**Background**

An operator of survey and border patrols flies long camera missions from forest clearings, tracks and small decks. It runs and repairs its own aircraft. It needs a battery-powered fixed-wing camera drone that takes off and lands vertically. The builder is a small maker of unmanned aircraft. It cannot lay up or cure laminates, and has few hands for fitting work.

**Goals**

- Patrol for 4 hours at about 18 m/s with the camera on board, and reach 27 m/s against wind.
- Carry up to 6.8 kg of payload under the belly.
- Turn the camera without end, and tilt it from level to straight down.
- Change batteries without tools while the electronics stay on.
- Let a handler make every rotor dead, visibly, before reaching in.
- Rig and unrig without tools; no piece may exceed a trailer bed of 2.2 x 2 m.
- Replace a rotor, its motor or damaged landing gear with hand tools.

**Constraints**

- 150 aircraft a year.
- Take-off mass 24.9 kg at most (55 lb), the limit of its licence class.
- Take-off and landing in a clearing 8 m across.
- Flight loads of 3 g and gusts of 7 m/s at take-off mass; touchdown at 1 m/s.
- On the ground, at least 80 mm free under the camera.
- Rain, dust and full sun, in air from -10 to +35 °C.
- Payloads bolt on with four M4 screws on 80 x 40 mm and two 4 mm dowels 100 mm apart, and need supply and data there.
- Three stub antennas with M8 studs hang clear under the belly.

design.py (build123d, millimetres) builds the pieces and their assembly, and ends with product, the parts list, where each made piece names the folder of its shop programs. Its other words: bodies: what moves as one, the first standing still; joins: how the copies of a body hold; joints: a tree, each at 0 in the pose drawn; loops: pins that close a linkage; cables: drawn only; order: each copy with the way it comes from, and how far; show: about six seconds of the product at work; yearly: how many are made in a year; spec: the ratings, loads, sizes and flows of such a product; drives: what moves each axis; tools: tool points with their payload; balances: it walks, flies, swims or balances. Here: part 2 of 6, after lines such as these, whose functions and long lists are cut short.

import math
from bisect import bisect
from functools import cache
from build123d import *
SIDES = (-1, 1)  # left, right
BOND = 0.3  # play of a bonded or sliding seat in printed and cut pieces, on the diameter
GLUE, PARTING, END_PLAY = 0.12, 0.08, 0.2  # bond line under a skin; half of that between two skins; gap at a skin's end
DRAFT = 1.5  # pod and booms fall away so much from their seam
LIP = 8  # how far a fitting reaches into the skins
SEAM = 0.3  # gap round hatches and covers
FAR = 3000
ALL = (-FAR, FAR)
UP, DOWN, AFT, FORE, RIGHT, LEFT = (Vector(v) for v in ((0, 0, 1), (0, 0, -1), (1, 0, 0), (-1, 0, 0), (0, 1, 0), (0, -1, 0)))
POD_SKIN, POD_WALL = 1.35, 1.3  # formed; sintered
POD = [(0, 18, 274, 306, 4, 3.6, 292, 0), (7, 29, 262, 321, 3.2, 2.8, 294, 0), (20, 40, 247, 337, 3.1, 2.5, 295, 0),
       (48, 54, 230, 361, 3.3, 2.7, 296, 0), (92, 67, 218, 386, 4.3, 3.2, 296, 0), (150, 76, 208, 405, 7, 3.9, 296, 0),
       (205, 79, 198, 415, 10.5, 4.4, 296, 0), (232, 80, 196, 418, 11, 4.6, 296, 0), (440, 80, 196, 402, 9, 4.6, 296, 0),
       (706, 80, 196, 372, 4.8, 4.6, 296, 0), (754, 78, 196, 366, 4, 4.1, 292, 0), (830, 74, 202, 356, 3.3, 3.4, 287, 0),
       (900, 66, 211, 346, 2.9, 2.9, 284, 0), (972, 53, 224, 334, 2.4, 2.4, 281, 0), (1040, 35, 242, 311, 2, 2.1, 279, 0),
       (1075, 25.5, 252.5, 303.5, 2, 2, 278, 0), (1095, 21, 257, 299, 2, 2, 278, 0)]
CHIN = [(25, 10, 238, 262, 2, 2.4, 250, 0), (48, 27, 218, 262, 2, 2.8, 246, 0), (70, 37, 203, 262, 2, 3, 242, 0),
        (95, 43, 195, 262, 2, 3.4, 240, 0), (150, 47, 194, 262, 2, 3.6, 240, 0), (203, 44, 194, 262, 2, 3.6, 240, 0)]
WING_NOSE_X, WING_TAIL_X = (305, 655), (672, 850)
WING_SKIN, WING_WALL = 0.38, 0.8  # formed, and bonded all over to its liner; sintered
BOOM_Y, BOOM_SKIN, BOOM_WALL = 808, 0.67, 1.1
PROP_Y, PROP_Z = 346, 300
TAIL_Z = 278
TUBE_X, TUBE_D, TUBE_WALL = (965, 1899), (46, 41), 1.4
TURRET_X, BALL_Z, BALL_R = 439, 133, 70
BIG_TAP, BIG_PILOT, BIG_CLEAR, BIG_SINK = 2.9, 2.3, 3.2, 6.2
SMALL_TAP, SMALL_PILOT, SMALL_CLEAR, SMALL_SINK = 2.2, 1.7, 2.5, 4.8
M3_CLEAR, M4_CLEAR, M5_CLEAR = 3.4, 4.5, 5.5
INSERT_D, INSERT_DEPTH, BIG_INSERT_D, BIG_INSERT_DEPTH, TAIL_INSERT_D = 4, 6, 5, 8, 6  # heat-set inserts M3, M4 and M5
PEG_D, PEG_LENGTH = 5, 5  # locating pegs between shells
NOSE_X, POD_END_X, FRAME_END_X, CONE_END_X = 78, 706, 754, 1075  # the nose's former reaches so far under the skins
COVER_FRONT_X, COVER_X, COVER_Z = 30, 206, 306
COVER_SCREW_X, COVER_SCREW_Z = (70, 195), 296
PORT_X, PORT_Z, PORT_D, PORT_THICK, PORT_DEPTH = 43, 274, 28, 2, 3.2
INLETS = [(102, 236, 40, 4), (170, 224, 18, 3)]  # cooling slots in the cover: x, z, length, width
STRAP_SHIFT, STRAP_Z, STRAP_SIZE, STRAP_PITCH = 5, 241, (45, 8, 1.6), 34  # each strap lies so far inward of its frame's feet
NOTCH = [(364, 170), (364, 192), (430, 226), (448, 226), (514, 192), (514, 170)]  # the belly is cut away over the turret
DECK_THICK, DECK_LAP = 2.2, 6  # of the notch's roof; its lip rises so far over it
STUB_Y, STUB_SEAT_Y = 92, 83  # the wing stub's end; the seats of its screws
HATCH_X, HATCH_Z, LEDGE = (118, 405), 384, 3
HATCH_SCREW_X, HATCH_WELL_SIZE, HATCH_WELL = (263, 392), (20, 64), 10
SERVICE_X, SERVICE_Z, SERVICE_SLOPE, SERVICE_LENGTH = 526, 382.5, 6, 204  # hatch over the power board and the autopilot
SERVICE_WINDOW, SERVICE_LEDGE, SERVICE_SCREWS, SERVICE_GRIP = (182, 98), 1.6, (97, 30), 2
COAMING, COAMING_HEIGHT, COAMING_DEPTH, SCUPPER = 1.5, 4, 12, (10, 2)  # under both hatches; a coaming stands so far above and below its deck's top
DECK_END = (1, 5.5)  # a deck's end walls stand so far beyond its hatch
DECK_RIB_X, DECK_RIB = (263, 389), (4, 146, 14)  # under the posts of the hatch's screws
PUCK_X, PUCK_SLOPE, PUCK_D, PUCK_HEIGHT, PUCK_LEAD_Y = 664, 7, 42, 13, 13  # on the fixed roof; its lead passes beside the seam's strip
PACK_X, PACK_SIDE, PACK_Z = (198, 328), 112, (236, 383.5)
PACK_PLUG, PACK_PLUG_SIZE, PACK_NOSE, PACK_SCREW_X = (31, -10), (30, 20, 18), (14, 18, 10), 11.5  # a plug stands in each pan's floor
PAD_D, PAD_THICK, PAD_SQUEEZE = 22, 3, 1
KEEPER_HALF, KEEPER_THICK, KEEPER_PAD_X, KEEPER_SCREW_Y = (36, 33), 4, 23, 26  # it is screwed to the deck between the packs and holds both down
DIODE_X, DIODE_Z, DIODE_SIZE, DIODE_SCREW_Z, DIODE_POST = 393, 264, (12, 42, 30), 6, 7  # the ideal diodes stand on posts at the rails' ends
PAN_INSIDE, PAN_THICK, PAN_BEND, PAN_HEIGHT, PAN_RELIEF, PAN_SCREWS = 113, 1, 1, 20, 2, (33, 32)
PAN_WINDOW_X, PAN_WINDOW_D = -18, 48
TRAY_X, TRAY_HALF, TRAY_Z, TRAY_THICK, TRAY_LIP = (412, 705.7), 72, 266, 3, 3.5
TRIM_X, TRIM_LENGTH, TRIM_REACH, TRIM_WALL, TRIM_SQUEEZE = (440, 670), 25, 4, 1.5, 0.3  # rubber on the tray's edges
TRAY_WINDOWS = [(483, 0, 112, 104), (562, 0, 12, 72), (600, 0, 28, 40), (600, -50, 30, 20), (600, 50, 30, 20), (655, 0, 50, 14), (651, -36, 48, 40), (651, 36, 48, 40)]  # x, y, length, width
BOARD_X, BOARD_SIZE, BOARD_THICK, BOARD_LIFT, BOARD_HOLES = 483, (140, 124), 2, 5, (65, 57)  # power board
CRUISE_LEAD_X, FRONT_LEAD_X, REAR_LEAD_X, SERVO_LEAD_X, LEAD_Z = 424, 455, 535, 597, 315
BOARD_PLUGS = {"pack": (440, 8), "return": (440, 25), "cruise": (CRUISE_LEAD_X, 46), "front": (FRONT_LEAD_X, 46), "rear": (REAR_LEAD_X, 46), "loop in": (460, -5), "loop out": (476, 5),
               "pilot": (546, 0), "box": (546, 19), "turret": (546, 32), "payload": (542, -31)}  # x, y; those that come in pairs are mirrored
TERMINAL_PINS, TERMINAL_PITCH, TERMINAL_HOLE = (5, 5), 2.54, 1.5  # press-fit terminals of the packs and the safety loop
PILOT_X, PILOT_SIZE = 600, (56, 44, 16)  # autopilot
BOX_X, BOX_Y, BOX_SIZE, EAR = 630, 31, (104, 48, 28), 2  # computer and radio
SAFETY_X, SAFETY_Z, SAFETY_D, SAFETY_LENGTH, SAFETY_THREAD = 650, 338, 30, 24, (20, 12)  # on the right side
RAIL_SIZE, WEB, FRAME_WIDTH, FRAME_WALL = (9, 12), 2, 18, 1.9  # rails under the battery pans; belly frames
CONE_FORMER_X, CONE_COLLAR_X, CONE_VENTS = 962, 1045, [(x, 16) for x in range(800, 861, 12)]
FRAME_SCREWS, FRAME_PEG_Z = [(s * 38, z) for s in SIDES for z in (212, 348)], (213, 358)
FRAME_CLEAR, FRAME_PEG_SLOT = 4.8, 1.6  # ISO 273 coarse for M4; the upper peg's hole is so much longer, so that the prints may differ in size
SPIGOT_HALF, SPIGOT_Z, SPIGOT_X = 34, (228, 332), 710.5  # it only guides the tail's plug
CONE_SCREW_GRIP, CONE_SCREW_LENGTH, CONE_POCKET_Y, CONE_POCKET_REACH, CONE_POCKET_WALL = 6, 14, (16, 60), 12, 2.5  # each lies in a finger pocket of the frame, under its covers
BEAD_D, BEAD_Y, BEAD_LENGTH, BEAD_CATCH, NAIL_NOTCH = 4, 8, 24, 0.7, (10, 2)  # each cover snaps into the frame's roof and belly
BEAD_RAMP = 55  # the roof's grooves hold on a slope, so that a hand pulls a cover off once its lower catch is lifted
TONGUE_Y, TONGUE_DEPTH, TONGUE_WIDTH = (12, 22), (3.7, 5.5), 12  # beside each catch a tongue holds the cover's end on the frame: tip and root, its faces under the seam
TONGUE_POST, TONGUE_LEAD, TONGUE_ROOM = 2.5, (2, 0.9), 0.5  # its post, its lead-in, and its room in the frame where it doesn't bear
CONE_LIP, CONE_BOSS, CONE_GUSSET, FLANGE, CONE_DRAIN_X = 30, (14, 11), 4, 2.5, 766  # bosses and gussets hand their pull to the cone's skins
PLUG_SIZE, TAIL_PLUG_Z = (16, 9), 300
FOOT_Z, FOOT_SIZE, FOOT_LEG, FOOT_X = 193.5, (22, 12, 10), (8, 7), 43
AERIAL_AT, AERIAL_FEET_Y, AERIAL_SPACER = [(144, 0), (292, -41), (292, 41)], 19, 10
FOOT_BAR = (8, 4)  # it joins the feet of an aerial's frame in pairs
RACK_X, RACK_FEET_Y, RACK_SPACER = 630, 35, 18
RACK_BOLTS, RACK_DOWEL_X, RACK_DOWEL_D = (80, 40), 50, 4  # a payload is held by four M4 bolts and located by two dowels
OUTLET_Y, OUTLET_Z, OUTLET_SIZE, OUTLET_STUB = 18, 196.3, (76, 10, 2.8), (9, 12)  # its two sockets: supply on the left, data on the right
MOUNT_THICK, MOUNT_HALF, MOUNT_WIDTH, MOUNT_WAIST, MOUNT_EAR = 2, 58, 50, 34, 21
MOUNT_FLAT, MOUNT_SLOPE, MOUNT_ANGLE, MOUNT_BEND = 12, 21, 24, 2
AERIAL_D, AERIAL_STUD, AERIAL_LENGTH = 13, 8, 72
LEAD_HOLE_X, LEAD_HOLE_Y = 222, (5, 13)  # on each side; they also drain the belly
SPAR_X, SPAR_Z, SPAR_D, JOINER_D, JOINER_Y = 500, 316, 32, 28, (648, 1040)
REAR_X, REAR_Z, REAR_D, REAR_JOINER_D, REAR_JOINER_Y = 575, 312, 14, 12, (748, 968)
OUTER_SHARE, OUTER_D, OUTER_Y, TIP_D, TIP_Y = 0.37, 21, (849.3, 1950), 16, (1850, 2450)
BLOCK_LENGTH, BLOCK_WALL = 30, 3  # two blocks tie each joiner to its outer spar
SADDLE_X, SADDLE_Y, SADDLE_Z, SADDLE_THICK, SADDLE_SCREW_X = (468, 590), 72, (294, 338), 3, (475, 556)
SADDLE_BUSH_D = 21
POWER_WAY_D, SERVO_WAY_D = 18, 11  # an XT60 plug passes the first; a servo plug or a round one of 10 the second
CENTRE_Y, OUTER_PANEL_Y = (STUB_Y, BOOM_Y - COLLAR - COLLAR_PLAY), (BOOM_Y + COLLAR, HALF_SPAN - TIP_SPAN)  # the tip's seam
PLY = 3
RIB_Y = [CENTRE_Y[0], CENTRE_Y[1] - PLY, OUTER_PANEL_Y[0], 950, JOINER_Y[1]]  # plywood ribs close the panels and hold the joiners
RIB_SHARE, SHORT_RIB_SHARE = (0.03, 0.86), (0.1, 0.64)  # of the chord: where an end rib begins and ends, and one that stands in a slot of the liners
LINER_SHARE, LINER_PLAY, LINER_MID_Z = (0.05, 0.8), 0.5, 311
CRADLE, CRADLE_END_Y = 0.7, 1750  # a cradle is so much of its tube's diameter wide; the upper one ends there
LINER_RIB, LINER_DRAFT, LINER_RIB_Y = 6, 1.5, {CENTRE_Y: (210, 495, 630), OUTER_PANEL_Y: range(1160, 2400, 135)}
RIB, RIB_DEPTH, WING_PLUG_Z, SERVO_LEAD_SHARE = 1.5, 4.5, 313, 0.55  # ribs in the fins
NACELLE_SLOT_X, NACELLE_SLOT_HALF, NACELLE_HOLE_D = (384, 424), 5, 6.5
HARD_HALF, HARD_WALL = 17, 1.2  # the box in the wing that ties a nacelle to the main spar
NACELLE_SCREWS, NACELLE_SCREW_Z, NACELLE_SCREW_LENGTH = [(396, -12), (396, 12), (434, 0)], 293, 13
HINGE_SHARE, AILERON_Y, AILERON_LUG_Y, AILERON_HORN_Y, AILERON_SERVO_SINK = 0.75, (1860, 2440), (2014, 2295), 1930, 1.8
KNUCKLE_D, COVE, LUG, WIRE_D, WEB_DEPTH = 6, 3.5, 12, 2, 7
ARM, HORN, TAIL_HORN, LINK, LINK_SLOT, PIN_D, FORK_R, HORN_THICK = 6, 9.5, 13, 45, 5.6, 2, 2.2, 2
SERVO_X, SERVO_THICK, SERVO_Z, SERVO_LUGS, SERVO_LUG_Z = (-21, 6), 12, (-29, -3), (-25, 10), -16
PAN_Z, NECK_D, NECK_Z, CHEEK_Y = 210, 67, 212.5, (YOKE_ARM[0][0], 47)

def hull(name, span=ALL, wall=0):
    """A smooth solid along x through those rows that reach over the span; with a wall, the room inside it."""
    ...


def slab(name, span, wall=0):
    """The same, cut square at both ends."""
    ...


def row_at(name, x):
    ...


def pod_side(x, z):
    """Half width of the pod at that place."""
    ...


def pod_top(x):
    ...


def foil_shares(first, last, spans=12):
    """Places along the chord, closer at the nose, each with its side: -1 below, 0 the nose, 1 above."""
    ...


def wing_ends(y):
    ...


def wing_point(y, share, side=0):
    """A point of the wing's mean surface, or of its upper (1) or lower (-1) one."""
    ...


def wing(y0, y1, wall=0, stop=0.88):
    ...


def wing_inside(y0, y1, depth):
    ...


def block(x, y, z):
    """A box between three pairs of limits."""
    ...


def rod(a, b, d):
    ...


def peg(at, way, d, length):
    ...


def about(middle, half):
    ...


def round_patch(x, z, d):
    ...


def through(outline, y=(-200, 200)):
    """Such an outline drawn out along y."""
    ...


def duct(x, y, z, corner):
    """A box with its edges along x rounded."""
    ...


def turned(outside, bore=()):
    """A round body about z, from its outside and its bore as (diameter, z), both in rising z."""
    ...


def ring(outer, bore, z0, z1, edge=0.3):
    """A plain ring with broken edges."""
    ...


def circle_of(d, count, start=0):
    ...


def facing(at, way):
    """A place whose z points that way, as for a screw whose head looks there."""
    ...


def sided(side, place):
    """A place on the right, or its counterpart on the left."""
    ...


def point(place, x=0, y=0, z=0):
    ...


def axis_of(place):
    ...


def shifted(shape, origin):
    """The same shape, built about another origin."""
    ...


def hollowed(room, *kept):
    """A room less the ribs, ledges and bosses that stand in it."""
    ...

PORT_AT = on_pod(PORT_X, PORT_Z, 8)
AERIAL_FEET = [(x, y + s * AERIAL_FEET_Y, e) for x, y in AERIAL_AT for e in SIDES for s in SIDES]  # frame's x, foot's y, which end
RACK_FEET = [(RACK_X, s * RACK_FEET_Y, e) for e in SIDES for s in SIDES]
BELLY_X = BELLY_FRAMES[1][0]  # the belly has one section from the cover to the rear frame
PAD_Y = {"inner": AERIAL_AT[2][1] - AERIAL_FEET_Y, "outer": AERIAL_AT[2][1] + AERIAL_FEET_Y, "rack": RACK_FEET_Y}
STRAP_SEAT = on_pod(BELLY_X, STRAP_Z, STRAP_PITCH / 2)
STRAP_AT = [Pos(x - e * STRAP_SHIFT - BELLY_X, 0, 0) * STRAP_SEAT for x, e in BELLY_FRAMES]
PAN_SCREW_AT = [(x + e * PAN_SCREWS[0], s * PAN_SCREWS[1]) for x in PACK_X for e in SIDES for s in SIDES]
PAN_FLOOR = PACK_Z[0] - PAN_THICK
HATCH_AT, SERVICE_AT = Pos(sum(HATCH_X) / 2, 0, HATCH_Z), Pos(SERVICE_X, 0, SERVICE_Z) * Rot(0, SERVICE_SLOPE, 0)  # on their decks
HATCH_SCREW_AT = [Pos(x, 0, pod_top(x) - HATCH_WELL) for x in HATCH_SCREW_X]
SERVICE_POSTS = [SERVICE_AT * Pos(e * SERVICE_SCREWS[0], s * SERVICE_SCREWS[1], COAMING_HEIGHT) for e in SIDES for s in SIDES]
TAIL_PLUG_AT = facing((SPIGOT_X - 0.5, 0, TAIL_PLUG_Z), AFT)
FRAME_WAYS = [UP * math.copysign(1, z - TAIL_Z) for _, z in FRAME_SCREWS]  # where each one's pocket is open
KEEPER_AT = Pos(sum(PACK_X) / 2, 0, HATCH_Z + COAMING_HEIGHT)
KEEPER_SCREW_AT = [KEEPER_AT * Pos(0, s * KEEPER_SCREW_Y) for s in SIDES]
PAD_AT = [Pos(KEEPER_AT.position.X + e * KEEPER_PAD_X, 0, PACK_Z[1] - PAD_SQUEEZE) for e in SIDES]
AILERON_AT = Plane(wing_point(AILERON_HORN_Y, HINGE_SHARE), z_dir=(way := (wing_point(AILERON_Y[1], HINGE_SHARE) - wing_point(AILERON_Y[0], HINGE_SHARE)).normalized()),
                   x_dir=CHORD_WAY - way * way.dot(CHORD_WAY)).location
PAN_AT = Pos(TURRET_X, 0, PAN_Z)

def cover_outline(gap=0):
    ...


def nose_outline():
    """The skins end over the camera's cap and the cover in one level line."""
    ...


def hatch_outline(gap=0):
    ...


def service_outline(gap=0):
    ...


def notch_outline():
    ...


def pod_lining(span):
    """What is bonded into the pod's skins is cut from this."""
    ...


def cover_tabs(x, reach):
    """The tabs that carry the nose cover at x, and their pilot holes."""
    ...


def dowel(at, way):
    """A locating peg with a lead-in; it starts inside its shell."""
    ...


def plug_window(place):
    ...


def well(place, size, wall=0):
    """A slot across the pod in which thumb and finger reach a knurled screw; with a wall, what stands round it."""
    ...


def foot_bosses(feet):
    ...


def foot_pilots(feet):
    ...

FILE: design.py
def make_nose_cover():
    span = (-1, COVER_X)
    screws = [(x, s * round(pod_side(x, COVER_SCREW_Z)), s) for x in COVER_SCREW_X for s in SIDES]
    ports = [sided(s, PORT_AT) for s in SIDES]
    room = hull("pod", span, POD_WALL) + (hull("chin", ALL, POD_WALL) & block((CHIN[0][0] + 8, CHIN[-1][0] - POD_WALL), ALL, ALL))
    with BuildPart() as cover:
        add(hull("pod", span))
        add(hull("chin"))
        add(hollowed(room, block((-1, 7), ALL, ALL), *(peg((x, y - 6 * s, COVER_SCREW_Z), RIGHT * s, 11, 12) for x, y, s in screws),
                     *(p * peg((0, 0, -6), UP, PORT_D + 5, 10) for p in ports)), mode=Mode.SUBTRACT)
        add(through(cover_outline(SEAM)), mode=Mode.INTERSECT)
        add(foot_bosses(AERIAL_FEET[:4]))
        add(foot_pilots(AERIAL_FEET[:4]), mode=Mode.SUBTRACT)
        add([facing((x, y - 3.5 * s, COVER_SCREW_Z), RIGHT * s) * turned([(BIG_CLEAR, -4), (BIG_CLEAR, 0), (BIG_SINK, 0), (BIG_SINK, 9)]) for x, y, s in screws], mode=Mode.SUBTRACT)
        add([p * turned([(PORT_D - 4, -9), (PORT_D - 4, -PORT_DEPTH), (PORT_D + BOND, -PORT_DEPTH), (PORT_D + BOND, 4)]) for p in ports], mode=Mode.SUBTRACT)
        with BuildSketch(Plane.XZ):
            for x, z, length, width in INLETS:
                with Locations((x, z)):
                    SlotOverall(length, width)
        extrude(amount=100, both=True, mode=Mode.SUBTRACT)
    return cover.part


def make_port_window():
    with BuildPart() as window:
        with BuildSketch():
            Circle(PORT_D / 2)
        extrude(amount=PORT_THICK)
    return window.part


# Ways through the pod's sides: x, z, diameter
SPAR_WAYS = [(SPAR_X, SPAR_Z, SPAR_D + BOND), (REAR_X, REAR_Z, REAR_D + BOND)]
LEAD_WAYS = [*((x, LEAD_Z, POWER_WAY_D) for x in (CRUISE_LEAD_X, FRONT_LEAD_X, REAR_LEAD_X)), (SERVO_LEAD_X, REAR_Z - 2, SERVO_WAY_D)]
SADDLE_WAYS = [(x, LEAD_Z, M3_CLEAR) for x in SADDLE_SCREW_X]
POD_SKIN_X, CONE_SKIN_X = (POD[0][0] + END_PLAY, POD_END_X - END_PLAY), (FRAME_END_X + END_PLAY, CONE_END_X)


def bores(ways):
    return [rod((x, -200, z), (x, 200, z), d) for x, z, d in ways]


def pod_openings(side):
    """What the router cuts from a pod skin."""
    return [nose_outline(), hatch_outline(), service_outline(), notch_outline(), *(round_patch(*way) for way in SPAR_WAYS + LEAD_WAYS[:3] + [(SAFETY_X, SAFETY_Z, SAFETY_D + BOND)] * (side > 0))]


def pod_holes():
    """What is drilled in the right one: place, way in, diameter. The left one gets the same; its hole under the satellite receiver stays unused, and the sealant there closes it."""
    feet = [(x + e * FOOT_X, y) for x, y, e in AERIAL_FEET[4:] + RACK_FEET if y > 0]
    return [*((Vector(x, pod_side(x, z) + 2, z), LEFT, d) for x, z, d in LEAD_WAYS[3:] + SADDLE_WAYS), (Vector(RACK_X, OUTLET_Y, FOOT_Z), UP, OUTLET_STUB[0] + BOND),
            *((point(place, e * STRAP_PITCH / 2), -axis_of(place), SMALL_CLEAR) for place in STRAP_AT for e in SIDES),
            *((Vector(x, y, FOOT_Z + 6 * (y > 50)), UP, BIG_CLEAR) for x, y in feet), *((Vector(LEAD_HOLE_X, y, FOOT_Z), UP, 4) for y in LEAD_HOLE_Y),
            (Vector(PUCK_X, PUCK_LEAD_Y, pod_top(PUCK_X) + 2), DOWN, SERVO_WAY_D)]


SKIN_DRILL = 12  # depth of those holes


def half_skin(name, span, wall, cuts):
    """The right half of a formed shell."""
    with BuildPart() as half:
        add(hull(name, span))
        add(hull(name, (span[0] - 0.5, span[1] + 0.5), wall), mode=Mode.SUBTRACT)
        add(block(span, (PARTING, FAR), ALL), mode=Mode.INTERSECT)
        add(cuts, mode=Mode.SUBTRACT)
    return half.part


def pod_skin(side):
    return half_skin("pod", POD_SKIN_X, POD_SKIN, [*map(through, pod_openings(side)), *(peg(*hole, SKIN_DRILL) for hole in pod_holes())])


def make_pod_skin():
    return pod_skin(1)


def make_left_pod_skin():
    return mirror(pod_skin(-1), Plane.XZ)


def rail_notches():
    return [block(ALL, about(s * PAN_SCREWS[1], (RAIL_SIZE[0] + BOND) / 2), (PAN_FLOOR - RAIL_SIZE[1], PAN_FLOOR + 1)) for s in SIDES]


def make_cover_frame():
    """The rim behind the nose cover."""
    tabs, pilots = cover_tabs(COVER_SCREW_X[1], COVER_X + 2 - COVER_SCREW_X[1])
    with BuildPart() as frame:
        add(pod_lining((COVER_X + SEAM, COVER_X + 5)))
        add([block(ALL, ALL, (COVER_Z + 8, FAR)), duct(ALL, about(0, 64.5), (PAN_FLOOR, 340), 6), *rail_notches()], mode=Mode.SUBTRACT)
        add(tabs)
        add(pilots, mode=Mode.SUBTRACT)
    return frame.part


def make_belly_frame():
    """A U under the skins that takes the screws of feet and straps. Its origin is on the feet's x; the straps lie toward -x."""
    span, feet = about(BELLY_X, FRAME_WIDTH / 2), [s * y for y in PAD_Y.values() for s in SIDES]
    straps = [sided(s, STRAP_AT[1]) * Pos(e * STRAP_PITCH / 2, 0) for s in SIDES for e in SIDES]
    web = block(about(BELLY_X, WEB / 2), ALL, ALL) - duct(ALL, about(0, 68), (PAN_FLOOR, 340), 6)
    bosses = [*(peg((BELLY_X, y, FOOT_Z), UP, 8, 28) for y in feet), *(place * peg((0, 0, 0), DOWN, 6, 9) for place in straps)]
    with BuildPart() as frame:
        add(pod_lining(span))
        add(hollowed(hull("pod", span, POD_SKIN + FRAME_WALL), web, *bosses), mode=Mode.SUBTRACT)
        add([block(ALL, ALL, (TRAY_Z - TRAY_LIP - 0.5, FAR)), *rail_notches(), duct(ALL, about(0, 17.5), (206, 232.5), 3)], mode=Mode.SUBTRACT)  # the leads pass
        add([peg((BELLY_X, y, FOOT_Z), UP, BIG_PILOT, 29) for y in feet] + [place * peg((0, 0, 0), DOWN, SMALL_PILOT, 10) for place in straps], mode=Mode.SUBTRACT)
    return shifted(frame.part, Pos(BELLY_X, 0, 0))


def foot_pad(y):
    """Levels the belly for a foot."""
    with BuildPart() as pad:
        add(peg((BELLY_X, y, FOOT_Z), UP, 10, 20))
        add([hull("pod", about(BELLY_X, 6)), peg((BELLY_X, y, FOOT_Z), UP, BIG_CLEAR, 20)], mode=Mode.SUBTRACT)
    return shifted(pad.part, Pos(BELLY_X, y, FOOT_Z))


def make_inner_pad():
    return foot_pad(PAD_Y["inner"])


def make_outer_pad():
    return foot_pad(PAD_Y["outer"])


def make_rack_pad():
    return foot_pad(PAD_Y["rack"])


def make_pan_rail():
    """The post at its rear end carries the ideal diodes."""
    spots, holes = sorted({x for x, _ in PAN_SCREW_AT}), about(DIODE_Z - PAN_FLOOR, DIODE_SCREW_Z)
    with BuildPart() as rail:
        add(block((spots[0] - 5, DIODE_X), about(0, RAIL_SIZE[0] / 2), (-RAIL_SIZE[1], 0)))
        with Locations(*[(x, 0) for x in spots]):
            Hole(BIG_PILOT / 2)
        add(block((DIODE_X - DIODE_POST, DIODE_X), about(0, RAIL_SIZE[0] / 2), (0, holes[1] + 5)))
        add([peg((DIODE_X, 0, z), FORE, BIG_PILOT, DIODE_POST) for z in holes], mode=Mode.SUBTRACT)
    return rail.part


def tray_groove():
    room = TRIM_WALL - TRIM_SQUEEZE
    return block((TRAY_X[0] - 0.3, FAR), about(0, TRAY_HALF + room), (TRAY_Z - room, TRAY_Z + TRAY_THICK + room))


@cache
def make_tray_rail():
    with BuildPart() as rail:
        add(pod_lining((TRAY_X[0] - 3, POD_END_X - LIP)))
        add(block(ALL, (TRAY_HALF - 3, FAR), (TRAY_Z - TRAY_LIP, TRAY_Z + TRAY_THICK + TRAY_LIP)), mode=Mode.INTERSECT)
        add(tray_groove(), mode=Mode.SUBTRACT)
    return rail.part


def drained_deck(place, length, thick, openings):
    """It lies under a hatch, is closed to the roof at both ends and has a coaming round each opening: what leaks in at the seam runs out again by the scuppers."""
    with BuildPart() as deck:
        add(pod_lining(about(place.position.X, length / 2 + 10)))
        add(place * block(about(0, length / 2 + DECK_END[1]), ALL, (-thick, FAR)), mode=Mode.INTERSECT)
        add(place * block(about(0, length / 2 + DECK_END[0]), ALL, (0, FAR)), mode=Mode.SUBTRACT)
        for grow, mode in ((COAMING, Mode.ADD), (0, Mode.SUBTRACT)):
            with BuildSketch(Plane(place).offset(-COAMING_DEPTH)):
                for x, size in openings:
                    with Locations((x, 0)):
                        RectangleRounded(size[0] + 2 * grow, size[1] + 2 * grow, 6 + grow)
            extrude(amount=COAMING_DEPTH + COAMING_HEIGHT, mode=mode)
    return deck.part


def scuppers(place, length):
    return [place * block(about(share * length, SCUPPER[0] / 2), ALL, (-1, SCUPPER[1])) for share in (-0.42, 0, 0.42)]


def make_hatch_deck():
    """It guides the packs and carries their keeper and the posts of the hatch's screws."""
    with BuildPart() as deck:
        add(drained_deck(HATCH_AT, HATCH_X[1] - HATCH_X[0], LEDGE, [(x - HATCH_AT.position.X, (PAN_INSIDE, PAN_INSIDE)) for x in PACK_X]))
        with BuildSketch(*(Plane((x, 0, HATCH_Z - LEDGE), x_dir=RIGHT, z_dir=AFT) for x in DECK_RIB_X)):
            with BuildLine():
                belly = ThreePointArc((-DECK_RIB[1] / 2, 0), (0, -DECK_RIB[2]), (DECK_RIB[1] / 2, 0))
                Line(belly @ 1, belly @ 0)
            make_face()
        extrude(amount=DECK_RIB[0] / 2, both=True)
        for x, _, z in (point(place, z=-3) for place in HATCH_SCREW_AT):
            add(rod((x, 0, HATCH_Z - 1), (x, 0, z), 10))
            add(peg((x, 0, z), DOWN, INSERT_D, 9), mode=Mode.SUBTRACT)
        add([place * peg((0, 0, 0), DOWN, 10, INSERT_DEPTH + 3) for place in KEEPER_SCREW_AT])
        add([place * peg((0, 0, 0), DOWN, INSERT_D, INSERT_DEPTH + 1.5) for place in KEEPER_SCREW_AT], mode=Mode.SUBTRACT)
    return deck.part


def make_service_deck():
    """Through it a straight driver reaches the board's terminals, and a hand its plugs."""
    with BuildPart() as deck:
        add(drained_deck(SERVICE_AT, SERVICE_LENGTH, SERVICE_LEDGE, [(0, SERVICE_WINDOW)]))
        add([place * peg((0, 0, 0), DOWN, 7, 10) for place in SERVICE_POSTS])
        add([place * peg((0, 0, 0), DOWN, BIG_PILOT, 9) for place in SERVICE_POSTS], mode=Mode.SUBTRACT)
    return deck.part


def make_service_hatch():
    span = about(SERVICE_X, SERVICE_LENGTH / 2 + 2)
    with BuildPart() as hatch:
        add(hull("pod", span))
        add(hollowed(hull("pod", span, POD_WALL), *(place * peg((0, 0, 0), UP, BIG_SINK + 2.4, 20) for place in SERVICE_POSTS)), mode=Mode.SUBTRACT)
        add(through(service_outline(SEAM)), mode=Mode.INTERSECT)
        add([place * Pos(0, 0, SERVICE_GRIP) * turned([(BIG_CLEAR, -4), (BIG_CLEAR, 0), (BIG_SINK, 0), (BIG_SINK, 20)]) for place in SERVICE_POSTS], mode=Mode.SUBTRACT)
        add(scuppers(SERVICE_AT, SERVICE_LENGTH), mode=Mode.SUBTRACT)
    return hatch.part


def make_turret_deck():
    """The roof of the notch in the belly, with a lip that laps the skins and the neck that holds the pan drive."""
    span = (NOTCH[0][0], NOTCH[-1][0])
    with BuildPart() as deck:
        add(pod_lining(span))
        add(block(span, ALL, (0, NOTCH[2][1] + DECK_LAP)), mode=Mode.INTERSECT)
        add(hollowed(hull("pod", span, POD_SKIN + POD_WALL), Pos(0, 0, DECK_THICK) * through(notch_outline())), mode=Mode.SUBTRACT)
        add(through(notch_outline()), mode=Mode.SUBTRACT)
        add(rod((TURRET_X, 0, NECK_Z), (TURRET_X, 0, 230), NECK_D))
        add(drive_seat(PAN_AT), mode=Mode.SUBTRACT)
    return deck.part


@cache
def make_saddle_block():
    """Levels the pod's side for the saddle plate; its bush keeps the rear boom lead off the metal."""
    with BuildPart() as saddle:
        add(pod_lining(SADDLE_X))
        add(block(ALL, (SADDLE_Y, FAR), SADDLE_Z), mode=Mode.INTERSECT)
        add(peg((REAR_LEAD_X, SADDLE_Y, LEAD_Z), LEFT, SADDLE_BUSH_D, SADDLE_THICK + 1))
        add(bores(SPAR_WAYS + LEAD_WAYS[2:3] + SADDLE_WAYS), mode=Mode.SUBTRACT)
    return saddle.part


@cache
def make_wing_stub():
    posts = [*(block(about(x, d / 2 + 2.5), ALL, ALL) for x, _, d in SPAR_WAYS), *(peg((x, STUB_SEAT_Y, z), LEFT, 10, 5) for x, z, _ in SADDLE_WAYS)]
    with BuildPart() as stub:
        add(wing(SADDLE_Y, STUB_Y))
        add(hull("pod", (WING_NOSE_X[0], WING_TAIL_X[0] + 10)), mode=Mode.SUBTRACT)
        add(hollowed(wing(STUB_SEAT_Y, STUB_Y + 1, 2.4, 0.85), *posts), mode=Mode.SUBTRACT)
        add(bores(SPAR_WAYS + LEAD_WAYS + SADDLE_WAYS), mode=Mode.SUBTRACT)
    return stub.part


def make_rear_bulkhead():
    with BuildPart() as bulkhead:
        add(pod_lining((POD_END_X - LIP, POD_END_X)))
        add([duct(ALL, about(0, 68), (226, 330), 10), tray_groove()], mode=Mode.SUBTRACT)
        add([duct(ALL, (s * 8, s * 29), z, 5) for s in SIDES for z in ((204, 220), (336, 360))], mode=Mode.SUBTRACT)
        add([peg((POD_END_X, y, z), FORE, BIG_INSERT_D, LIP) for y, z in FRAME_SCREWS], mode=Mode.SUBTRACT)
        with BuildSketch(Plane.YZ.offset(POD_END_X)):
            with Locations((0, FRAME_PEG_Z[0])):
                Circle((PEG_D + BOND) / 2)
            with Locations((0, FRAME_PEG_Z[1])):
                SlotCenterToCenter(FRAME_PEG_SLOT, PEG_D + BOND, rotation=90)
        extrude(amount=-LIP, mode=Mode.SUBTRACT)
    return bulkhead.part


def make_battery_hatch():
    inside = [solid for place in HATCH_SCREW_AT for solid in (well(place, HATCH_WELL_SIZE, POD_WALL), place * peg((0, 0, -3), UP, 12, 3))]
    with BuildPart() as hatch:
        add(hull("pod", HATCH_X))
        add(hollowed(hull("pod", HATCH_X, POD_WALL), *inside), mode=Mode.SUBTRACT)
        add(through(hatch_outline(SEAM)), mode=Mode.INTERSECT)
        add([solid for place in HATCH_SCREW_AT for solid in (well(place, HATCH_WELL_SIZE), place * peg((0, 0, 1), DOWN, M3_CLEAR, 5))], mode=Mode.SUBTRACT)
        add(scuppers(HATCH_AT, HATCH_X[1] - HATCH_X[0]), mode=Mode.SUBTRACT)
    return hatch.part


def make_pack_keeper():
    """It lies on the deck's coamings round the hatch's post, and presses a pad on each pack, close to its plug. At -2 g the packs lift it with 61 N each, which is 10 MPa."""
    with BuildPart() as keeper:
        with BuildSketch():
            Ellipse(*KEEPER_HALF)
            Circle(5 + BOND, mode=Mode.SUBTRACT)
            with GridLocations(1, 2 * KEEPER_SCREW_Y, 1, 2):
                Circle(M3_CLEAR / 2, mode=Mode.SUBTRACT)
        extrude(amount=KEEPER_THICK)
        with BuildSketch():
            with GridLocations(2 * KEEPER_PAD_X, 1, 2, 1):
                Circle(PAD_D / 2)
        extrude(amount=PAD_AT[0].position.Z + PAD_THICK - KEEPER_AT.position.Z)
    return keeper.part


def make_pack_pad():
    with BuildPart() as pad:
        with BuildSketch():
            Circle(PAD_D / 2)
        extrude(amount=PAD_THICK)
    return pad.part


def make_battery_pan():
    half, t, r = PAN_INSIDE / 2, PAN_THICK, PAN_BEND
    with BuildPart() as pan:
        with BuildSketch():
            Rectangle(2 * (half - r), 2 * (half - r - PAN_RELIEF))
            Rectangle(2 * (half - r - PAN_RELIEF), 2 * (half - r))
            with GridLocations(2 * PAN_SCREWS[0], 2 * PAN_SCREWS[1], 2, 2):
                Circle(BIG_CLEAR / 2, mode=Mode.SUBTRACT)
            with Locations((PAN_WINDOW_X, 0)):
                Circle(PAN_WINDOW_D / 2, mode=Mode.SUBTRACT)
            with Locations(PACK_PLUG):
                RectangleRounded(PACK_NOSE[0] + 2 * BOND, PACK_NOSE[1] + 2 * BOND, 1, mode=Mode.SUBTRACT)
                with GridLocations(2 * PACK_SCREW_X, 1, 2, 1):
                    Circle(M3_CLEAR / 2, mode=Mode.SUBTRACT)
        extrude(amount=t)
        with BuildSketch(Plane.XZ, Plane.YZ, Plane.XZ.rotated((0, 0, 180)), Plane.YZ.rotated((0, 0, 180))):  # four flanges
            with BuildLine():
                RadiusArc((half - r, 0), (half + t, r + t), -(r + t))
                Polyline((half + t, r + t), (half + t, PAN_HEIGHT), (half, PAN_HEIGHT), (half, r + t))
                RadiusArc((half, r + t), (half - r, t), r)
                Line((half - r, t), (half - r, 0))
            make_face()
        extrude(amount=half - r - PAN_RELIEF, both=True)
    return pan.part

def make_saddle_plate():
    """Its origin is the main spar's axis."""
    with BuildPart() as plate:
        with BuildSketch():
            with Locations((sum(SADDLE_X) / 2 - SPAR_X, sum(SADDLE_Z) / 2 - SPAR_Z)):
                RectangleRounded(SADDLE_X[1] - SADDLE_X[0], SADDLE_Z[1] - SADDLE_Z[0], 8)
            for x, z, d in ((SPAR_X, SPAR_Z, SPAR_D + BOND), (REAR_X, REAR_Z, REAR_D + BOND), (REAR_LEAD_X, LEAD_Z, SADDLE_BUSH_D + 2 * BOND), *((x, LEAD_Z, 3) for x in SADDLE_SCREW_X)):
                with Locations((x - SPAR_X, z - SPAR_Z)):
                    Circle(d / 2, mode=Mode.SUBTRACT)
        extrude(amount=SADDLE_THICK)
    return plate.part


def ear_holes(size):
    """Screws of a boxed unit, in ears at both ends."""
    return [(e * (size[0] / 2 + 4), s * (size[1] / 2 - 6)) for e in SIDES for s in SIDES]


BOARD_SCREWS = [(BOARD_X + e * BOARD_HOLES[0], s * BOARD_HOLES[1]) for e in SIDES for s in SIDES]
PILOT_SCREWS = [(PILOT_X + y, x) for x, y in ear_holes(PILOT_SIZE)]
BOX_SCREWS = [(BOX_X + x, s * BOX_Y + y) for s in SIDES for x, y in ear_holes(BOX_SIZE)]


def make_avionics_tray():
    with BuildPart() as tray:
        with BuildSketch():
            with Locations((sum(TRAY_X) / 2, 0)):
                RectangleRounded(TRAY_X[1] - TRAY_X[0], 2 * TRAY_HALF, 2)
            for x, y, length, width in TRAY_WINDOWS:
                with Locations((x, y)):
                    RectangleRounded(length, width, 5, mode=Mode.SUBTRACT)
            with Locations(*BOARD_SCREWS, *PILOT_SCREWS, *BOX_SCREWS):
                Circle(3 / 2, mode=Mode.SUBTRACT)  # tapped M3
        extrude(amount=TRAY_THICK)
    return tray.part


def make_power_board():
    terminals = [*((x, s * y) for x, y in map(BOARD_PLUGS.get, ("pack", "return")) for s in SIDES), BOARD_PLUGS["loop in"], BOARD_PLUGS["loop out"]]
    with BuildPart() as board:
        with BuildSketch():
            Rectangle(*BOARD_SIZE)
            with GridLocations(2 * BOARD_HOLES[0], 2 * BOARD_HOLES[1], 2, 2):
                Circle(3.2 / 2, mode=Mode.SUBTRACT)
            with Locations(*[(x - BOARD_X, y) for x, y in terminals]), GridLocations(TERMINAL_PITCH, TERMINAL_PITCH, *TERMINAL_PINS):
                Circle(TERMINAL_HOLE / 2, mode=Mode.SUBTRACT)
        extrude(amount=BOARD_THICK)
    return board.part


def spigot(x, grow):
    return duct(x, about(0, SPIGOT_HALF + grow), (SPIGOT_Z[0] - grow, SPIGOT_Z[1] + grow), 12 + grow)


def spigot_ways():
    """The tail's plug and the cooling air's way."""
    return [plug_window(TAIL_PLUG_AT), peg((POD_END_X - 1, 0, 258), AFT, 46, 10)]


def cone_pockets(wall=0):
    """Thumb and finger reach the tail's screws there; with a wall, what stands round them. The upper ones are open to the side, so that what leaks in runs out."""
    x = ALL if wall else (SPIGOT_X - 0.5, FRAME_END_X - CONE_SCREW_GRIP)
    return [duct(x, [math.copysign(v, y) for v in (CONE_POCKET_Y[0] - wall, CONE_POCKET_Y[1] + wall + 40 * (way.Z > 0))], (z - way.Z * (CONE_POCKET_REACH + wall), z + way.Z * 50), 6 + wall)
            for (y, z), way in zip(FRAME_SCREWS, FRAME_WAYS)]


def beads(side, grow=0):
    """The catches in the roof and the belly of the frame's cover on that side, round where they ride on and square where they hold; grown, their grooves."""
    sunk = POD_WALL + GLUE + BEAD_CATCH - BEAD_D / 2 + BEAD_Y * math.tan(math.radians(DRAFT))
    ends = about((POD_END_X + FRAME_END_X) / 2, BEAD_LENGTH / 2 + grow)
    return [rod(*((x, side * BEAD_Y, row_at("pod", x)[edge] + way * sunk) for x in ends), BEAD_D + grow) & block(ALL, (0, side * (BEAD_Y + grow / 2)), ALL) for edge, way in ((2, 1), (3, -1))]


def cover_ends(side):
    """Where that side's cover meets the other, in the belly and in the roof: x leads out to the side, y into the pod, z along the seam."""
    seams = [[Vector(x, 0, row_at("pod", x)[edge]) for x in about((POD_END_X + FRAME_END_X) / 2, BEAD_LENGTH / 2)] for edge in (2, 3)]
    return [Plane((front + rear) / 2, x_dir=RIGHT * side, z_dir=(rear - front) * side * way).location for (front, rear), way in zip(seams, (1, -1))]


def cover_tongue():
    """It stands on a post in the finger pocket and points at the seam; its lead-in draws the cover's end down."""
    (tip, root), (upper, lower), (length, rise) = TONGUE_Y, TONGUE_DEPTH, TONGUE_LEAD
    with BuildPart() as tongue:
        with BuildSketch():
            Polygon((root, 0), (root + TONGUE_POST, 0), (root + TONGUE_POST, lower), (tip, lower), (tip, upper + rise), (tip + length, upper), (root, upper), align=None)
        extrude(amount=TONGUE_WIDTH / 2, both=True)
    return tongue.part


def tongue_sockets(wall=0):
    """Blind, so that no rain gets into the frame; with a wall, what stands round them."""
    (tip, root), (upper, lower), room = TONGUE_Y, TONGUE_DEPTH, TONGUE_ROOM + wall
    socket = block((tip - room, root), (0 if wall else upper - BOND / 2, lower + room), about(0, TONGUE_WIDTH / 2 + room))
    return [place * socket for s in SIDES for place in cover_ends(s)]


def groove_ramps():
    foot, depth = BEAD_Y + BOND / 2, POD_WALL + GLUE + BEAD_CATCH + BEAD_Y * math.tan(math.radians(DRAFT))
    with BuildPart() as ramp:
        with BuildSketch():
            Polygon((BEAD_Y, 0), (foot + depth / math.tan(math.radians(BEAD_RAMP)), 0), (foot, depth), (BEAD_Y, depth), align=None)
        extrude(amount=BEAD_LENGTH / 2 + BOND, both=True)
    return [cover_ends(s)[1] * ramp.part for s in SIDES]


def make_rear_frame():
    span, seat = (POD_END_X, FRAME_END_X), SPIGOT_X - 0.5
    inside = [block((0, seat), ALL, ALL), block((FRAME_END_X - FLANGE, FAR), ALL, ALL), spigot(ALL, BOND + POD_WALL + 0.4), *cone_pockets(CONE_POCKET_WALL),
              *(groove for s in SIDES for groove in beads(s, 2 * POD_WALL + BOND)), *tongue_sockets(CONE_POCKET_WALL)]
    with BuildPart() as frame:
        add(slab("pod", span, POD_WALL + GLUE))
        add(hollowed(hull("pod", span, 2 * POD_WALL), *inside), mode=Mode.SUBTRACT)
        add([spigot((seat, FAR), BOND), *(duct(ALL, (s * 41, s * 69), (230, 326), 8) for s in SIDES), *cone_pockets()], mode=Mode.SUBTRACT)
        add([peg((FRAME_END_X, 0, z), FORE, 14, FLANGE + 1) for z in {z for _, z in FRAME_SCREWS}], mode=Mode.SUBTRACT)  # the powder comes out between the pockets
        add([dowel((POD_END_X, 0, z), FORE) for z in FRAME_PEG_Z])
        add([facing((seat, y, z), AFT) * turned([(FRAME_CLEAR, -5), (FRAME_CLEAR, 1), (M5_CLEAR, 1), (M5_CLEAR, 50)]) for y, z in FRAME_SCREWS], mode=Mode.SUBTRACT)
        add([*spigot_ways(), *(groove for s in SIDES for groove in beads(s, BOND))], mode=Mode.SUBTRACT)
        add([*groove_ramps(), *tongue_sockets()], mode=Mode.SUBTRACT)
    return frame.part


@cache
def make_frame_cover():
    """Half of the smooth ring between pod and cone. Its tongues slide into the frame and its tips snap in; a finger nail under the belly lifts the catch there, and it pulls off to reach the tail's screws."""
    span = skin_span((POD_END_X, FRAME_END_X), SEAM)
    with BuildPart() as cover:
        add(hull("pod", span))
        add(hollowed(hull("pod", span, POD_WALL), *beads(1), *(place * cover_tongue() for place in cover_ends(1))), mode=Mode.SUBTRACT)
        add(block(span, (PARTING, FAR), ALL), mode=Mode.INTERSECT)
        add(block(about(sum(span) / 2, NAIL_NOTCH[0] / 2), (0, NAIL_NOTCH[1]), (0, TAIL_Z)), mode=Mode.SUBTRACT)
    return cover.part


def cone_posts():
    """Behind each of the tail's screws a boss stands on the lip, and a gusset runs out along it."""
    (d, length), posts = CONE_BOSS, []
    for (y, z), way in zip(FRAME_SCREWS, FRAME_WAYS):
        inner, outer = z - way.Z * d / 2, z + way.Z * 30
        side = [(FRAME_END_X, inner), (FRAME_END_X + length, inner), (FRAME_END_X + CONE_LIP, z + way.Z * 6), (FRAME_END_X + CONE_LIP, outer), (FRAME_END_X, outer)]
        posts += [duct((FRAME_END_X, FRAME_END_X + length), about(y, d / 2), (inner - way.Z, outer), d / 2 - 1),
                  through(Face(Wire.make_polygon([(x, 0, v) for x, v in side])), about(y, CONE_GUSSET / 2))]
    return posts


def make_cone_spigot():
    """The tail cone's front bulkhead, with the spigot that plugs into the rear frame."""
    span = (FRAME_END_X, FRAME_END_X + CONE_LIP)
    with BuildPart() as front:
        add(spigot((SPIGOT_X, FRAME_END_X + 1), 0))
        chamfer(front.faces().sort_by(Axis.X)[0].edges(), 1)
        add(pod_lining(span))
        add(hollowed(slab("pod", (FRAME_END_X + FLANGE, span[1] + 1), POD_SKIN + POD_WALL + 0.3), *cone_posts()), mode=Mode.SUBTRACT)
        add(spigot((SPIGOT_X + 3, FRAME_END_X + FLANGE + 1), -1.5), mode=Mode.SUBTRACT)
        add([duct(ALL, (s * 41, s * 66), (240, 326), 8) for s in SIDES], mode=Mode.SUBTRACT)
        add([*(peg((FRAME_END_X, y, z), AFT, TAIL_INSERT_D, BIG_INSERT_DEPTH + 1.5) for y, z in FRAME_SCREWS), *spigot_ways()], mode=Mode.SUBTRACT)
        add([peg((CONE_DRAIN_X, s * LEAD_HOLE_Y[0], FOOT_Z), UP, 5, SKIN_DRILL) for s in SIDES], mode=Mode.SUBTRACT)
    return front.part


def cone_holes():
    """The cooling air leaves on top and rain at the lowest place"""
    return [*((Vector(x, y, pod_top(x) + 2), DOWN, 7) for x, y in CONE_VENTS), (Vector(CONE_DRAIN_X, LEAD_HOLE_Y[0], FOOT_Z), UP, 4)]


@cache
def make_cone_skin():
    return half_skin("pod", CONE_SKIN_X, POD_SKIN, [peg(*hole, SKIN_DRILL) for hole in cone_holes()])


def tube_seat():
    return facing((TUBE_X[0], 0, TAIL_Z), AFT) * turned([(36, -5), (36, 0), (TUBE_D[0] + BOND, 0), (TUBE_D[0] + BOND, 120)])


def make_cone_former():
    with BuildPart() as former:
        add(pod_lining((CONE_FORMER_X, CONE_FORMER_X + 10)))
        add([tube_seat(), *(peg((0, y, TAIL_Z + z), AFT, 18, FAR) for y, z in circle_of(76, 10))], mode=Mode.SUBTRACT)
        add(facing((CONE_FORMER_X, 0, TAIL_Z), AFT) * ring(98, 53, -1, 5), mode=Mode.SUBTRACT)  # between hub and rim it is half as thick
    return former.part


def make_cone_collar():
    with BuildPart() as collar:
        add(pod_lining((CONE_COLLAR_X, CONE_END_X)))
        add(tube_seat(), mode=Mode.SUBTRACT)
    return collar.part


def make_side_strap():
    """Flat outside; its back follows the pod."""
    length, width, thick = STRAP_SIZE
    with BuildPart() as strap:
        with BuildSketch(Plane.XY.offset(thick)):
            RectangleRounded(length, width, 3)
            with GridLocations(STRAP_PITCH, 1, 2, 1):
                Circle(SMALL_CLEAR / 2, mode=Mode.SUBTRACT)
        extrude(amount=-12)
        add(STRAP_SEAT.inverse() * hull("pod", about(BELLY_X, 6)), mode=Mode.SUBTRACT)
    return strap.part


@cache
def make_frame_foot():
    length, width, height = FOOT_SIZE
    with BuildPart() as foot:
        add(block((-10, length - 10), about(0, width / 2), (-height, 0)))
        add(block((length - 10 - FOOT_LEG[0], length - 10), about(0, width / 2), (-height - FOOT_LEG[1], 0)))
        chamfer(foot.edges().filter_by(Axis.X), 0.8)
        Hole(BIG_CLEAR / 2)
    return foot.part


def make_foot_rail():
    """Two feet and the bar between them."""
    with BuildPart() as rail:
        add([Rot(0, 0, turn) * Pos(FOOT_X, 0, 0) * make_frame_foot() for turn in (0, 180)])
        add(block(about(0, FOOT_X - 5), about(0, FOOT_BAR[0] / 2), (-FOOT_BAR[1], 0)))
    return rail.part


def mount_drop():
    """How far the ears of an aerial's plate stand above its middle."""
    angle = math.radians(MOUNT_ANGLE)
    return MOUNT_SLOPE * math.sin(angle) + (2 * MOUNT_BEND + MOUNT_THICK) * (1 - math.cos(angle))


def make_aerial_plate():
    t, r, a = MOUNT_THICK, MOUNT_BEND, math.radians(MOUNT_ANGLE)
    slope, across = Vector(math.cos(a), math.sin(a)), Vector(-math.sin(a), math.cos(a))
    first = Vector(MOUNT_FLAT, t + r)  # centres of the two bends
    second = first - across * (2 * r + t) + slope * MOUNT_SLOPE
    with BuildPart() as plate:
        with BuildSketch(Plane.XZ):
            with BuildLine():
                for lift in (0, t):
                    Line((0, lift), (MOUNT_FLAT, lift))
                    rise = RadiusArc((MOUNT_FLAT, lift), first - across * (r + t - lift), -(r + t - lift))
                    ramp = Line(rise @ 1, second + across * (r + lift))
                    level = RadiusArc(ramp @ 1, second + Vector(0, r + lift), r + lift)
                    Line(level @ 1, (MOUNT_HALF, mount_drop() + lift))
                Line((0, 0), (0, t))
                Line((MOUNT_HALF, mount_drop()), (MOUNT_HALF, mount_drop() + t))
            make_face()
            mirror(about=Plane.YZ)
        extrude(amount=MOUNT_WIDTH / 2, both=True)
        with BuildSketch():
            Rectangle(2 * FOOT_X, MOUNT_WAIST)
            with GridLocations(2 * MOUNT_HALF - MOUNT_EAR, 1, 2, 1):
                RectangleRounded(MOUNT_EAR, MOUNT_WIDTH, 3)
            Circle((AERIAL_STUD + 0.4) / 2, mode=Mode.SUBTRACT)
            with GridLocations(2 * FOOT_X, 2 * AERIAL_FEET_Y, 2, 2):
                Circle(BIG_CLEAR / 2, mode=Mode.SUBTRACT)
        extrude(amount=30, both=True, mode=Mode.INTERSECT)
    return plate.part


RACK_WIDTH, RACK_WINDOW = 2 * RACK_FEET_Y + 14, (64, 50)


def make_rack_plate():
    with BuildPart() as plate:
        with BuildSketch():
            RectangleRounded(2 * MOUNT_HALF, RACK_WIDTH, 4)
            RectangleRounded(*RACK_WINDOW, 8, mode=Mode.SUBTRACT)
            with GridLocations(2 * FOOT_X, 2 * RACK_FEET_Y, 2, 2):
                Circle(BIG_CLEAR / 2, mode=Mode.SUBTRACT)
            with GridLocations(*RACK_BOLTS, 2, 2):
                Circle(M4_CLEAR / 2, mode=Mode.SUBTRACT)
            with GridLocations(2 * RACK_DOWEL_X, 1, 2, 1):
                Circle((RACK_DOWEL_D + 0.1) / 2, mode=Mode.SUBTRACT)
        extrude(amount=MOUNT_THICK)
    return plate.part


# ---------------------------------------------------------------- wing (the right one; the left is its mirror image)
def straight(x, z, y):
    return Vector(x, y[0], z), Vector(x, y[1], z)


# Tubes in the wing: two ends and the diameter
CENTRE_TUBES = [(*straight(SPAR_X, SPAR_Z, (0, 900)), SPAR_D), (*straight(REAR_X, REAR_Z, (0, 900)), REAR_D)]
OUTER_TUBE = (*(wing_point(y, OUTER_SHARE) for y in OUTER_Y), OUTER_D)
TIP_TUBE = (*(wing_point(y, OUTER_SHARE) for y in TIP_Y), TIP_D)
OUTER_WAY = (OUTER_TUBE[1] - OUTER_TUBE[0]).normalized()
JOINER_TUBES = [(*straight(SPAR_X, SPAR_Z, JOINER_Y), JOINER_D), (*straight(REAR_X, REAR_Z, REAR_JOINER_Y), REAR_JOINER_D)]


def seats(tubes):
    return [rod(a, b, d + BOND) for a, b, d in tubes]


def rib_holes(y):
    """In the rib that starts at y: x, z, length and height of the holes of tubes, then of leads."""
    middle, holes = y + PLY / 2, []
    for a, b, d in CENTRE_TUBES if y < BOOM_Y else [*JOINER_TUBES, OUTER_TUBE, (OUTER_TUBE[1], *TIP_TUBE[1:])]:
        if a.Y <= y + PLY and y < b.Y:
            at, skew = a + (b - a) * ((middle - a.Y) / (b.Y - a.Y)), (b.X - a.X) / (b.Y - a.Y)
            holes.append((at.X, at.Z, (d + BOND) * math.hypot(1, skew) + PLY * skew, d + BOND))
    plug = (SERVO_LEAD_X, WING_PLUG_Z, *(size + BOND for size in PLUG_SIZE))
    if y < BOOM_Y:
        ways = [(x, z, d, d) for x, z, d in LEAD_WAYS[y > PROP_Y:]]
        return holes + (ways[:-1] + [plug] if y == RIB_Y[1] else ways)
    lead_at = wing_point(middle, SERVO_LEAD_SHARE)
    return holes + [plug] * (y == OUTER_PANEL_Y[0]) + [(lead_at.X, lead_at.Z, SERVO_WAY_D, SERVO_WAY_D)] * (OUTER_PANEL_Y[0] < y < AILERON_Y[0])


def rib_edge(y, x, side):
    """Height of a rib's edge: its sides are square, so the tighter of its two faces counts."""
    heights = []
    for face in (y, y + PLY):
        nose, tail, _, _ = wing_ends(face)
        at, on = (wing_point(face, (x + step - nose.X) / (tail.X - nose.X), side) for step in (0, 0.1))
        heights.append(side * at.Z - (WING_SKIN + GLUE) * math.hypot(1, (on.Z - at.Z) / 0.1))
    return side * min(heights)


def rib_shares(y):
    return SHORT_RIB_SHARE if y > OUTER_PANEL_Y[0] else RIB_SHARE


def rib(number):
    """Flat; its origin is the wing's leading edge there."""
    y = RIB_Y[number - 1]
    nose, holes, (first, last) = wing_ends(y)[0], rib_holes(y), rib_shares(y)
    places = [wing_point(y, share).X for share, side in foil_shares(first, last) if side >= 0]
    for x in (wing_point(y, k / 50).X for k in range(5, 34) if first + 0.05 < k / 50 < last - 0.05):  # lightening holes, wherever one fits
        low, high = rib_edge(y, x, -1), rib_edge(y, x, 1)
        if (d := round(high - low - 9)) > 7 and all(abs(x - other) > (d + length) / 2 + 5 for other, _, length, _ in holes):
            holes.append((x, (low + high) / 2, d, d))
    with BuildPart() as web:
        with BuildSketch():
            with BuildLine():
                lower, upper = ([(x - nose.X, rib_edge(y, x, side) - nose.Z) for x in places] for side in SIDES)
                for k in range(0, len(places) - 1, 2):
                    ThreePointArc(upper[k:k + 3])
                for k in (0, 2):
                    ThreePointArc(lower[k:k + 3])
                Polyline(lower[4:])  # the underside is nearly flat
                Line(lower[0], upper[0])
                Line(lower[-1], upper[-1])
            make_face()
            for x, z, length, height in holes:
                with Locations((x - nose.X, z - nose.Z)):
                    if length == height:
                        Circle(length / 2, mode=Mode.SUBTRACT)
                    elif length - height < 1:
                        SlotOverall(length, height, mode=Mode.SUBTRACT)
                    else:
                        RectangleRounded(length, height, 0.2, mode=Mode.SUBTRACT)
        extrude(amount=PLY)
    return web.part


def make_rib_1():
    return rib(1)


def make_rib_2():
    return rib(2)


def make_rib_3():
    return rib(3)


def make_rib_4():
    return rib(4)


def make_rib_5():
    return rib(5)


BLOCK_Y = (OUTER_PANEL_Y[0] + PLY, JOINER_Y[1] - BLOCK_LENGTH)


def spar_block(y):
    """Two bonded sockets side by side. The pair of blocks, 159 apart, hands the panel's 189 N m to the joiner: 1190 N on 630 mm2 of spar."""
    span = (y, y + BLOCK_LENGTH)
    with BuildPart() as tie:
        add([rod(a, b, d + 2 * BLOCK_WALL) for a, b, d in (JOINER_TUBES[0], OUTER_TUBE)])
        add([block((SPAR_X, wing_point(y, OUTER_SHARE).X), *size) for size in ((span, about(SPAR_Z, OUTER_D / 2)), (about(sum(span) / 2, BLOCK_WALL / 2), ALL))])  # web, and a rib to the skins
        add(wing_inside(*span, WING_SKIN + GLUE), mode=Mode.INTERSECT)
        add(seats([JOINER_TUBES[0], OUTER_TUBE]), mode=Mode.SUBTRACT)
    return tie.part


@cache
def make_root_block():
    return spar_block(BLOCK_Y[0])


@cache
def make_joiner_block():
    return spar_block(BLOCK_Y[1])


NACELLE_SCREW_AT = [facing((x, PROP_Y + y, NACELLE_SCREW_Z), DOWN) for x, y in NACELLE_SCREWS]
HARD_END_X = SPAR_X + SPAR_D / 2 + BLOCK_WALL


@cache
def make_hard_point():
    """A closed box from the wing's nose to the main spar; the nacelle is screwed to it through the lower skin."""
    y0, y1 = about(PROP_Y, HARD_HALF)
    room = wing_inside(y0 + HARD_WALL, y1 - HARD_WALL, WING_SKIN + GLUE + HARD_WALL) & block((0, SPAR_X), ALL, ALL)
    bosses = [place * peg((0, 0, 0), DOWN, 7, NACELLE_SCREW_LENGTH + 2) for place in NACELLE_SCREW_AT]
    with BuildPart() as box:
        add(wing_inside(y0, y1, WING_SKIN + GLUE))
        add(block((0, HARD_END_X), ALL, ALL), mode=Mode.INTERSECT)
        add(hollowed(room, rod(*CENTRE_TUBES[0][:2], SPAR_D + 2 * BLOCK_WALL), *bosses), mode=Mode.SUBTRACT)
        add([*seats(CENTRE_TUBES[:1]), *(rod((x, y0 - 1, z), (x, PROP_Y if x == CRUISE_LEAD_X else y1 + 1, z), d) for x, z, d in LEAD_WAYS[:2])], mode=Mode.SUBTRACT)
        add(block(NACELLE_SLOT_X, about(PROP_Y, NACELLE_SLOT_HALF), (0, PROP_Z + 5)), mode=Mode.SUBTRACT)
        add([place * peg((0, 0, 0), DOWN, BIG_PILOT, NACELLE_SCREW_LENGTH + 3) for place in NACELLE_SCREW_AT], mode=Mode.SUBTRACT)
    return box.part


LINER_Y = {CENTRE_Y: (CENTRE_Y[0] + PLY + LINER_PLAY, CENTRE_Y[1] - PLY - LINER_PLAY), OUTER_PANEL_Y: (OUTER_PANEL_Y[0] + PLY + LINER_PLAY, OUTER_PANEL_Y[1] - LIP - LINER_PLAY)}
LINER_Z = about(LINER_MID_Z, 50)


def upright(corners):
    """An outline in plan, drawn out through the wing."""
    return Solid.extrude(Face(Wire.make_polygon([(p.X, p.Y, LINER_Z[0]) for p in corners])), UP * (LINER_Z[1] - LINER_Z[0]))


def liner_plan(panel, side):
    """A liner seen from above, less the room of the fittings that are bonded to the skins themselves."""
    (y0, y1), play = LINER_Y[panel], LINER_PLAY
    rooms = [block((0, HARD_END_X + play), about(PROP_Y, HARD_HALF + play), ALL)]
    if panel == OUTER_PANEL_Y:
        web, (first, last), servo = -COVE - WEB_DEPTH - 2 * play, skin_span(AILERON_WIRE, -play), (-LINK + SERVO_LUGS[0] - 6, along_hinge(AILERON_LEAD[3].Y) + 10, 8)
        rooms = [*(block((SPAR_X - JOINER_D / 2 - BLOCK_WALL - 1, wing_point(y + BLOCK_LENGTH, OUTER_SHARE).X + OUTER_D / 2 + BLOCK_WALL + 1), (y - play, y + BLOCK_LENGTH + play), ALL) for y in BLOCK_Y),
                 *(block([wing_point(y, share).X + 2 * e * play for share, e in zip(SHORT_RIB_SHARE, SIDES)], (y - play, y + PLY + play), ALL) for y in RIB_Y[3:]),
                 upright([point(AILERON_AT, x, 0, z) for x, z in ((web, first), (80, first), (80, last), (web, last), (web, servo[2]), (servo[0], servo[2]), (servo[0], servo[1]), (web, servo[1]))])]
        if side > 0:  # where the tubes leave no room for foam, filled epoxy joins them to the upper skin
            rooms += [block(about(SPAR_X, CRADLE * JOINER_D / 2 + 1), JOINER_Y, ALL),
                      upright([wing_point(y, OUTER_SHARE) + AFT * e * (CRADLE * OUTER_D / 2 + 1) for y, e in ((CRADLE_END_Y, -1), (CRADLE_END_Y, 1), (TIP_Y[1] + 5, 1), (TIP_Y[1] + 5, -1))])]
    return upright([wing_point(y, share) for y, share in ((y0, LINER_SHARE[0]), (y0, LINER_SHARE[1]), (y1, LINER_SHARE[1]), (y1, LINER_SHARE[0]))]) - rooms


@cache
def liner_bed(panel, side, depth=0):
    """All that lies under the upper (1) skin's bond line or over the lower (-1) one's, moved so much further from that skin."""
    y0, y1 = skin_span(panel, -5 - depth)
    beyond = block((0, FAR), skin_span((y0, y1), 1), (LINER_MID_Z, LINER_MID_Z - side * 60))
    return Pos(0, 0, -side * depth) * (wing_inside(y0, y1, WING_SKIN + GLUE) + beyond)


def along_tube(a, b, corners):
    """An outline of (aft, up) about a tube's axis, drawn out from its end a to its end b."""
    plane = Plane(a, x_dir=(b - a).cross(UP), z_dir=a - b)
    return Solid.extrude(plane * Face(Wire.make_polygon(corners)), b - a)


def way_in(a, b, d):
    """It opens a round seat upward, so that the plug of the mould draws."""
    half, flare = d / 2 + LINER_PLAY, 30 * math.tan(math.radians(LINER_DRAFT))
    right = [(0.4 * d, -0.15 * d), (half, 0), (half + flare, 30)]
    return along_tube(a, b, [*right, *((-x, z) for x, z in right[::-1])])
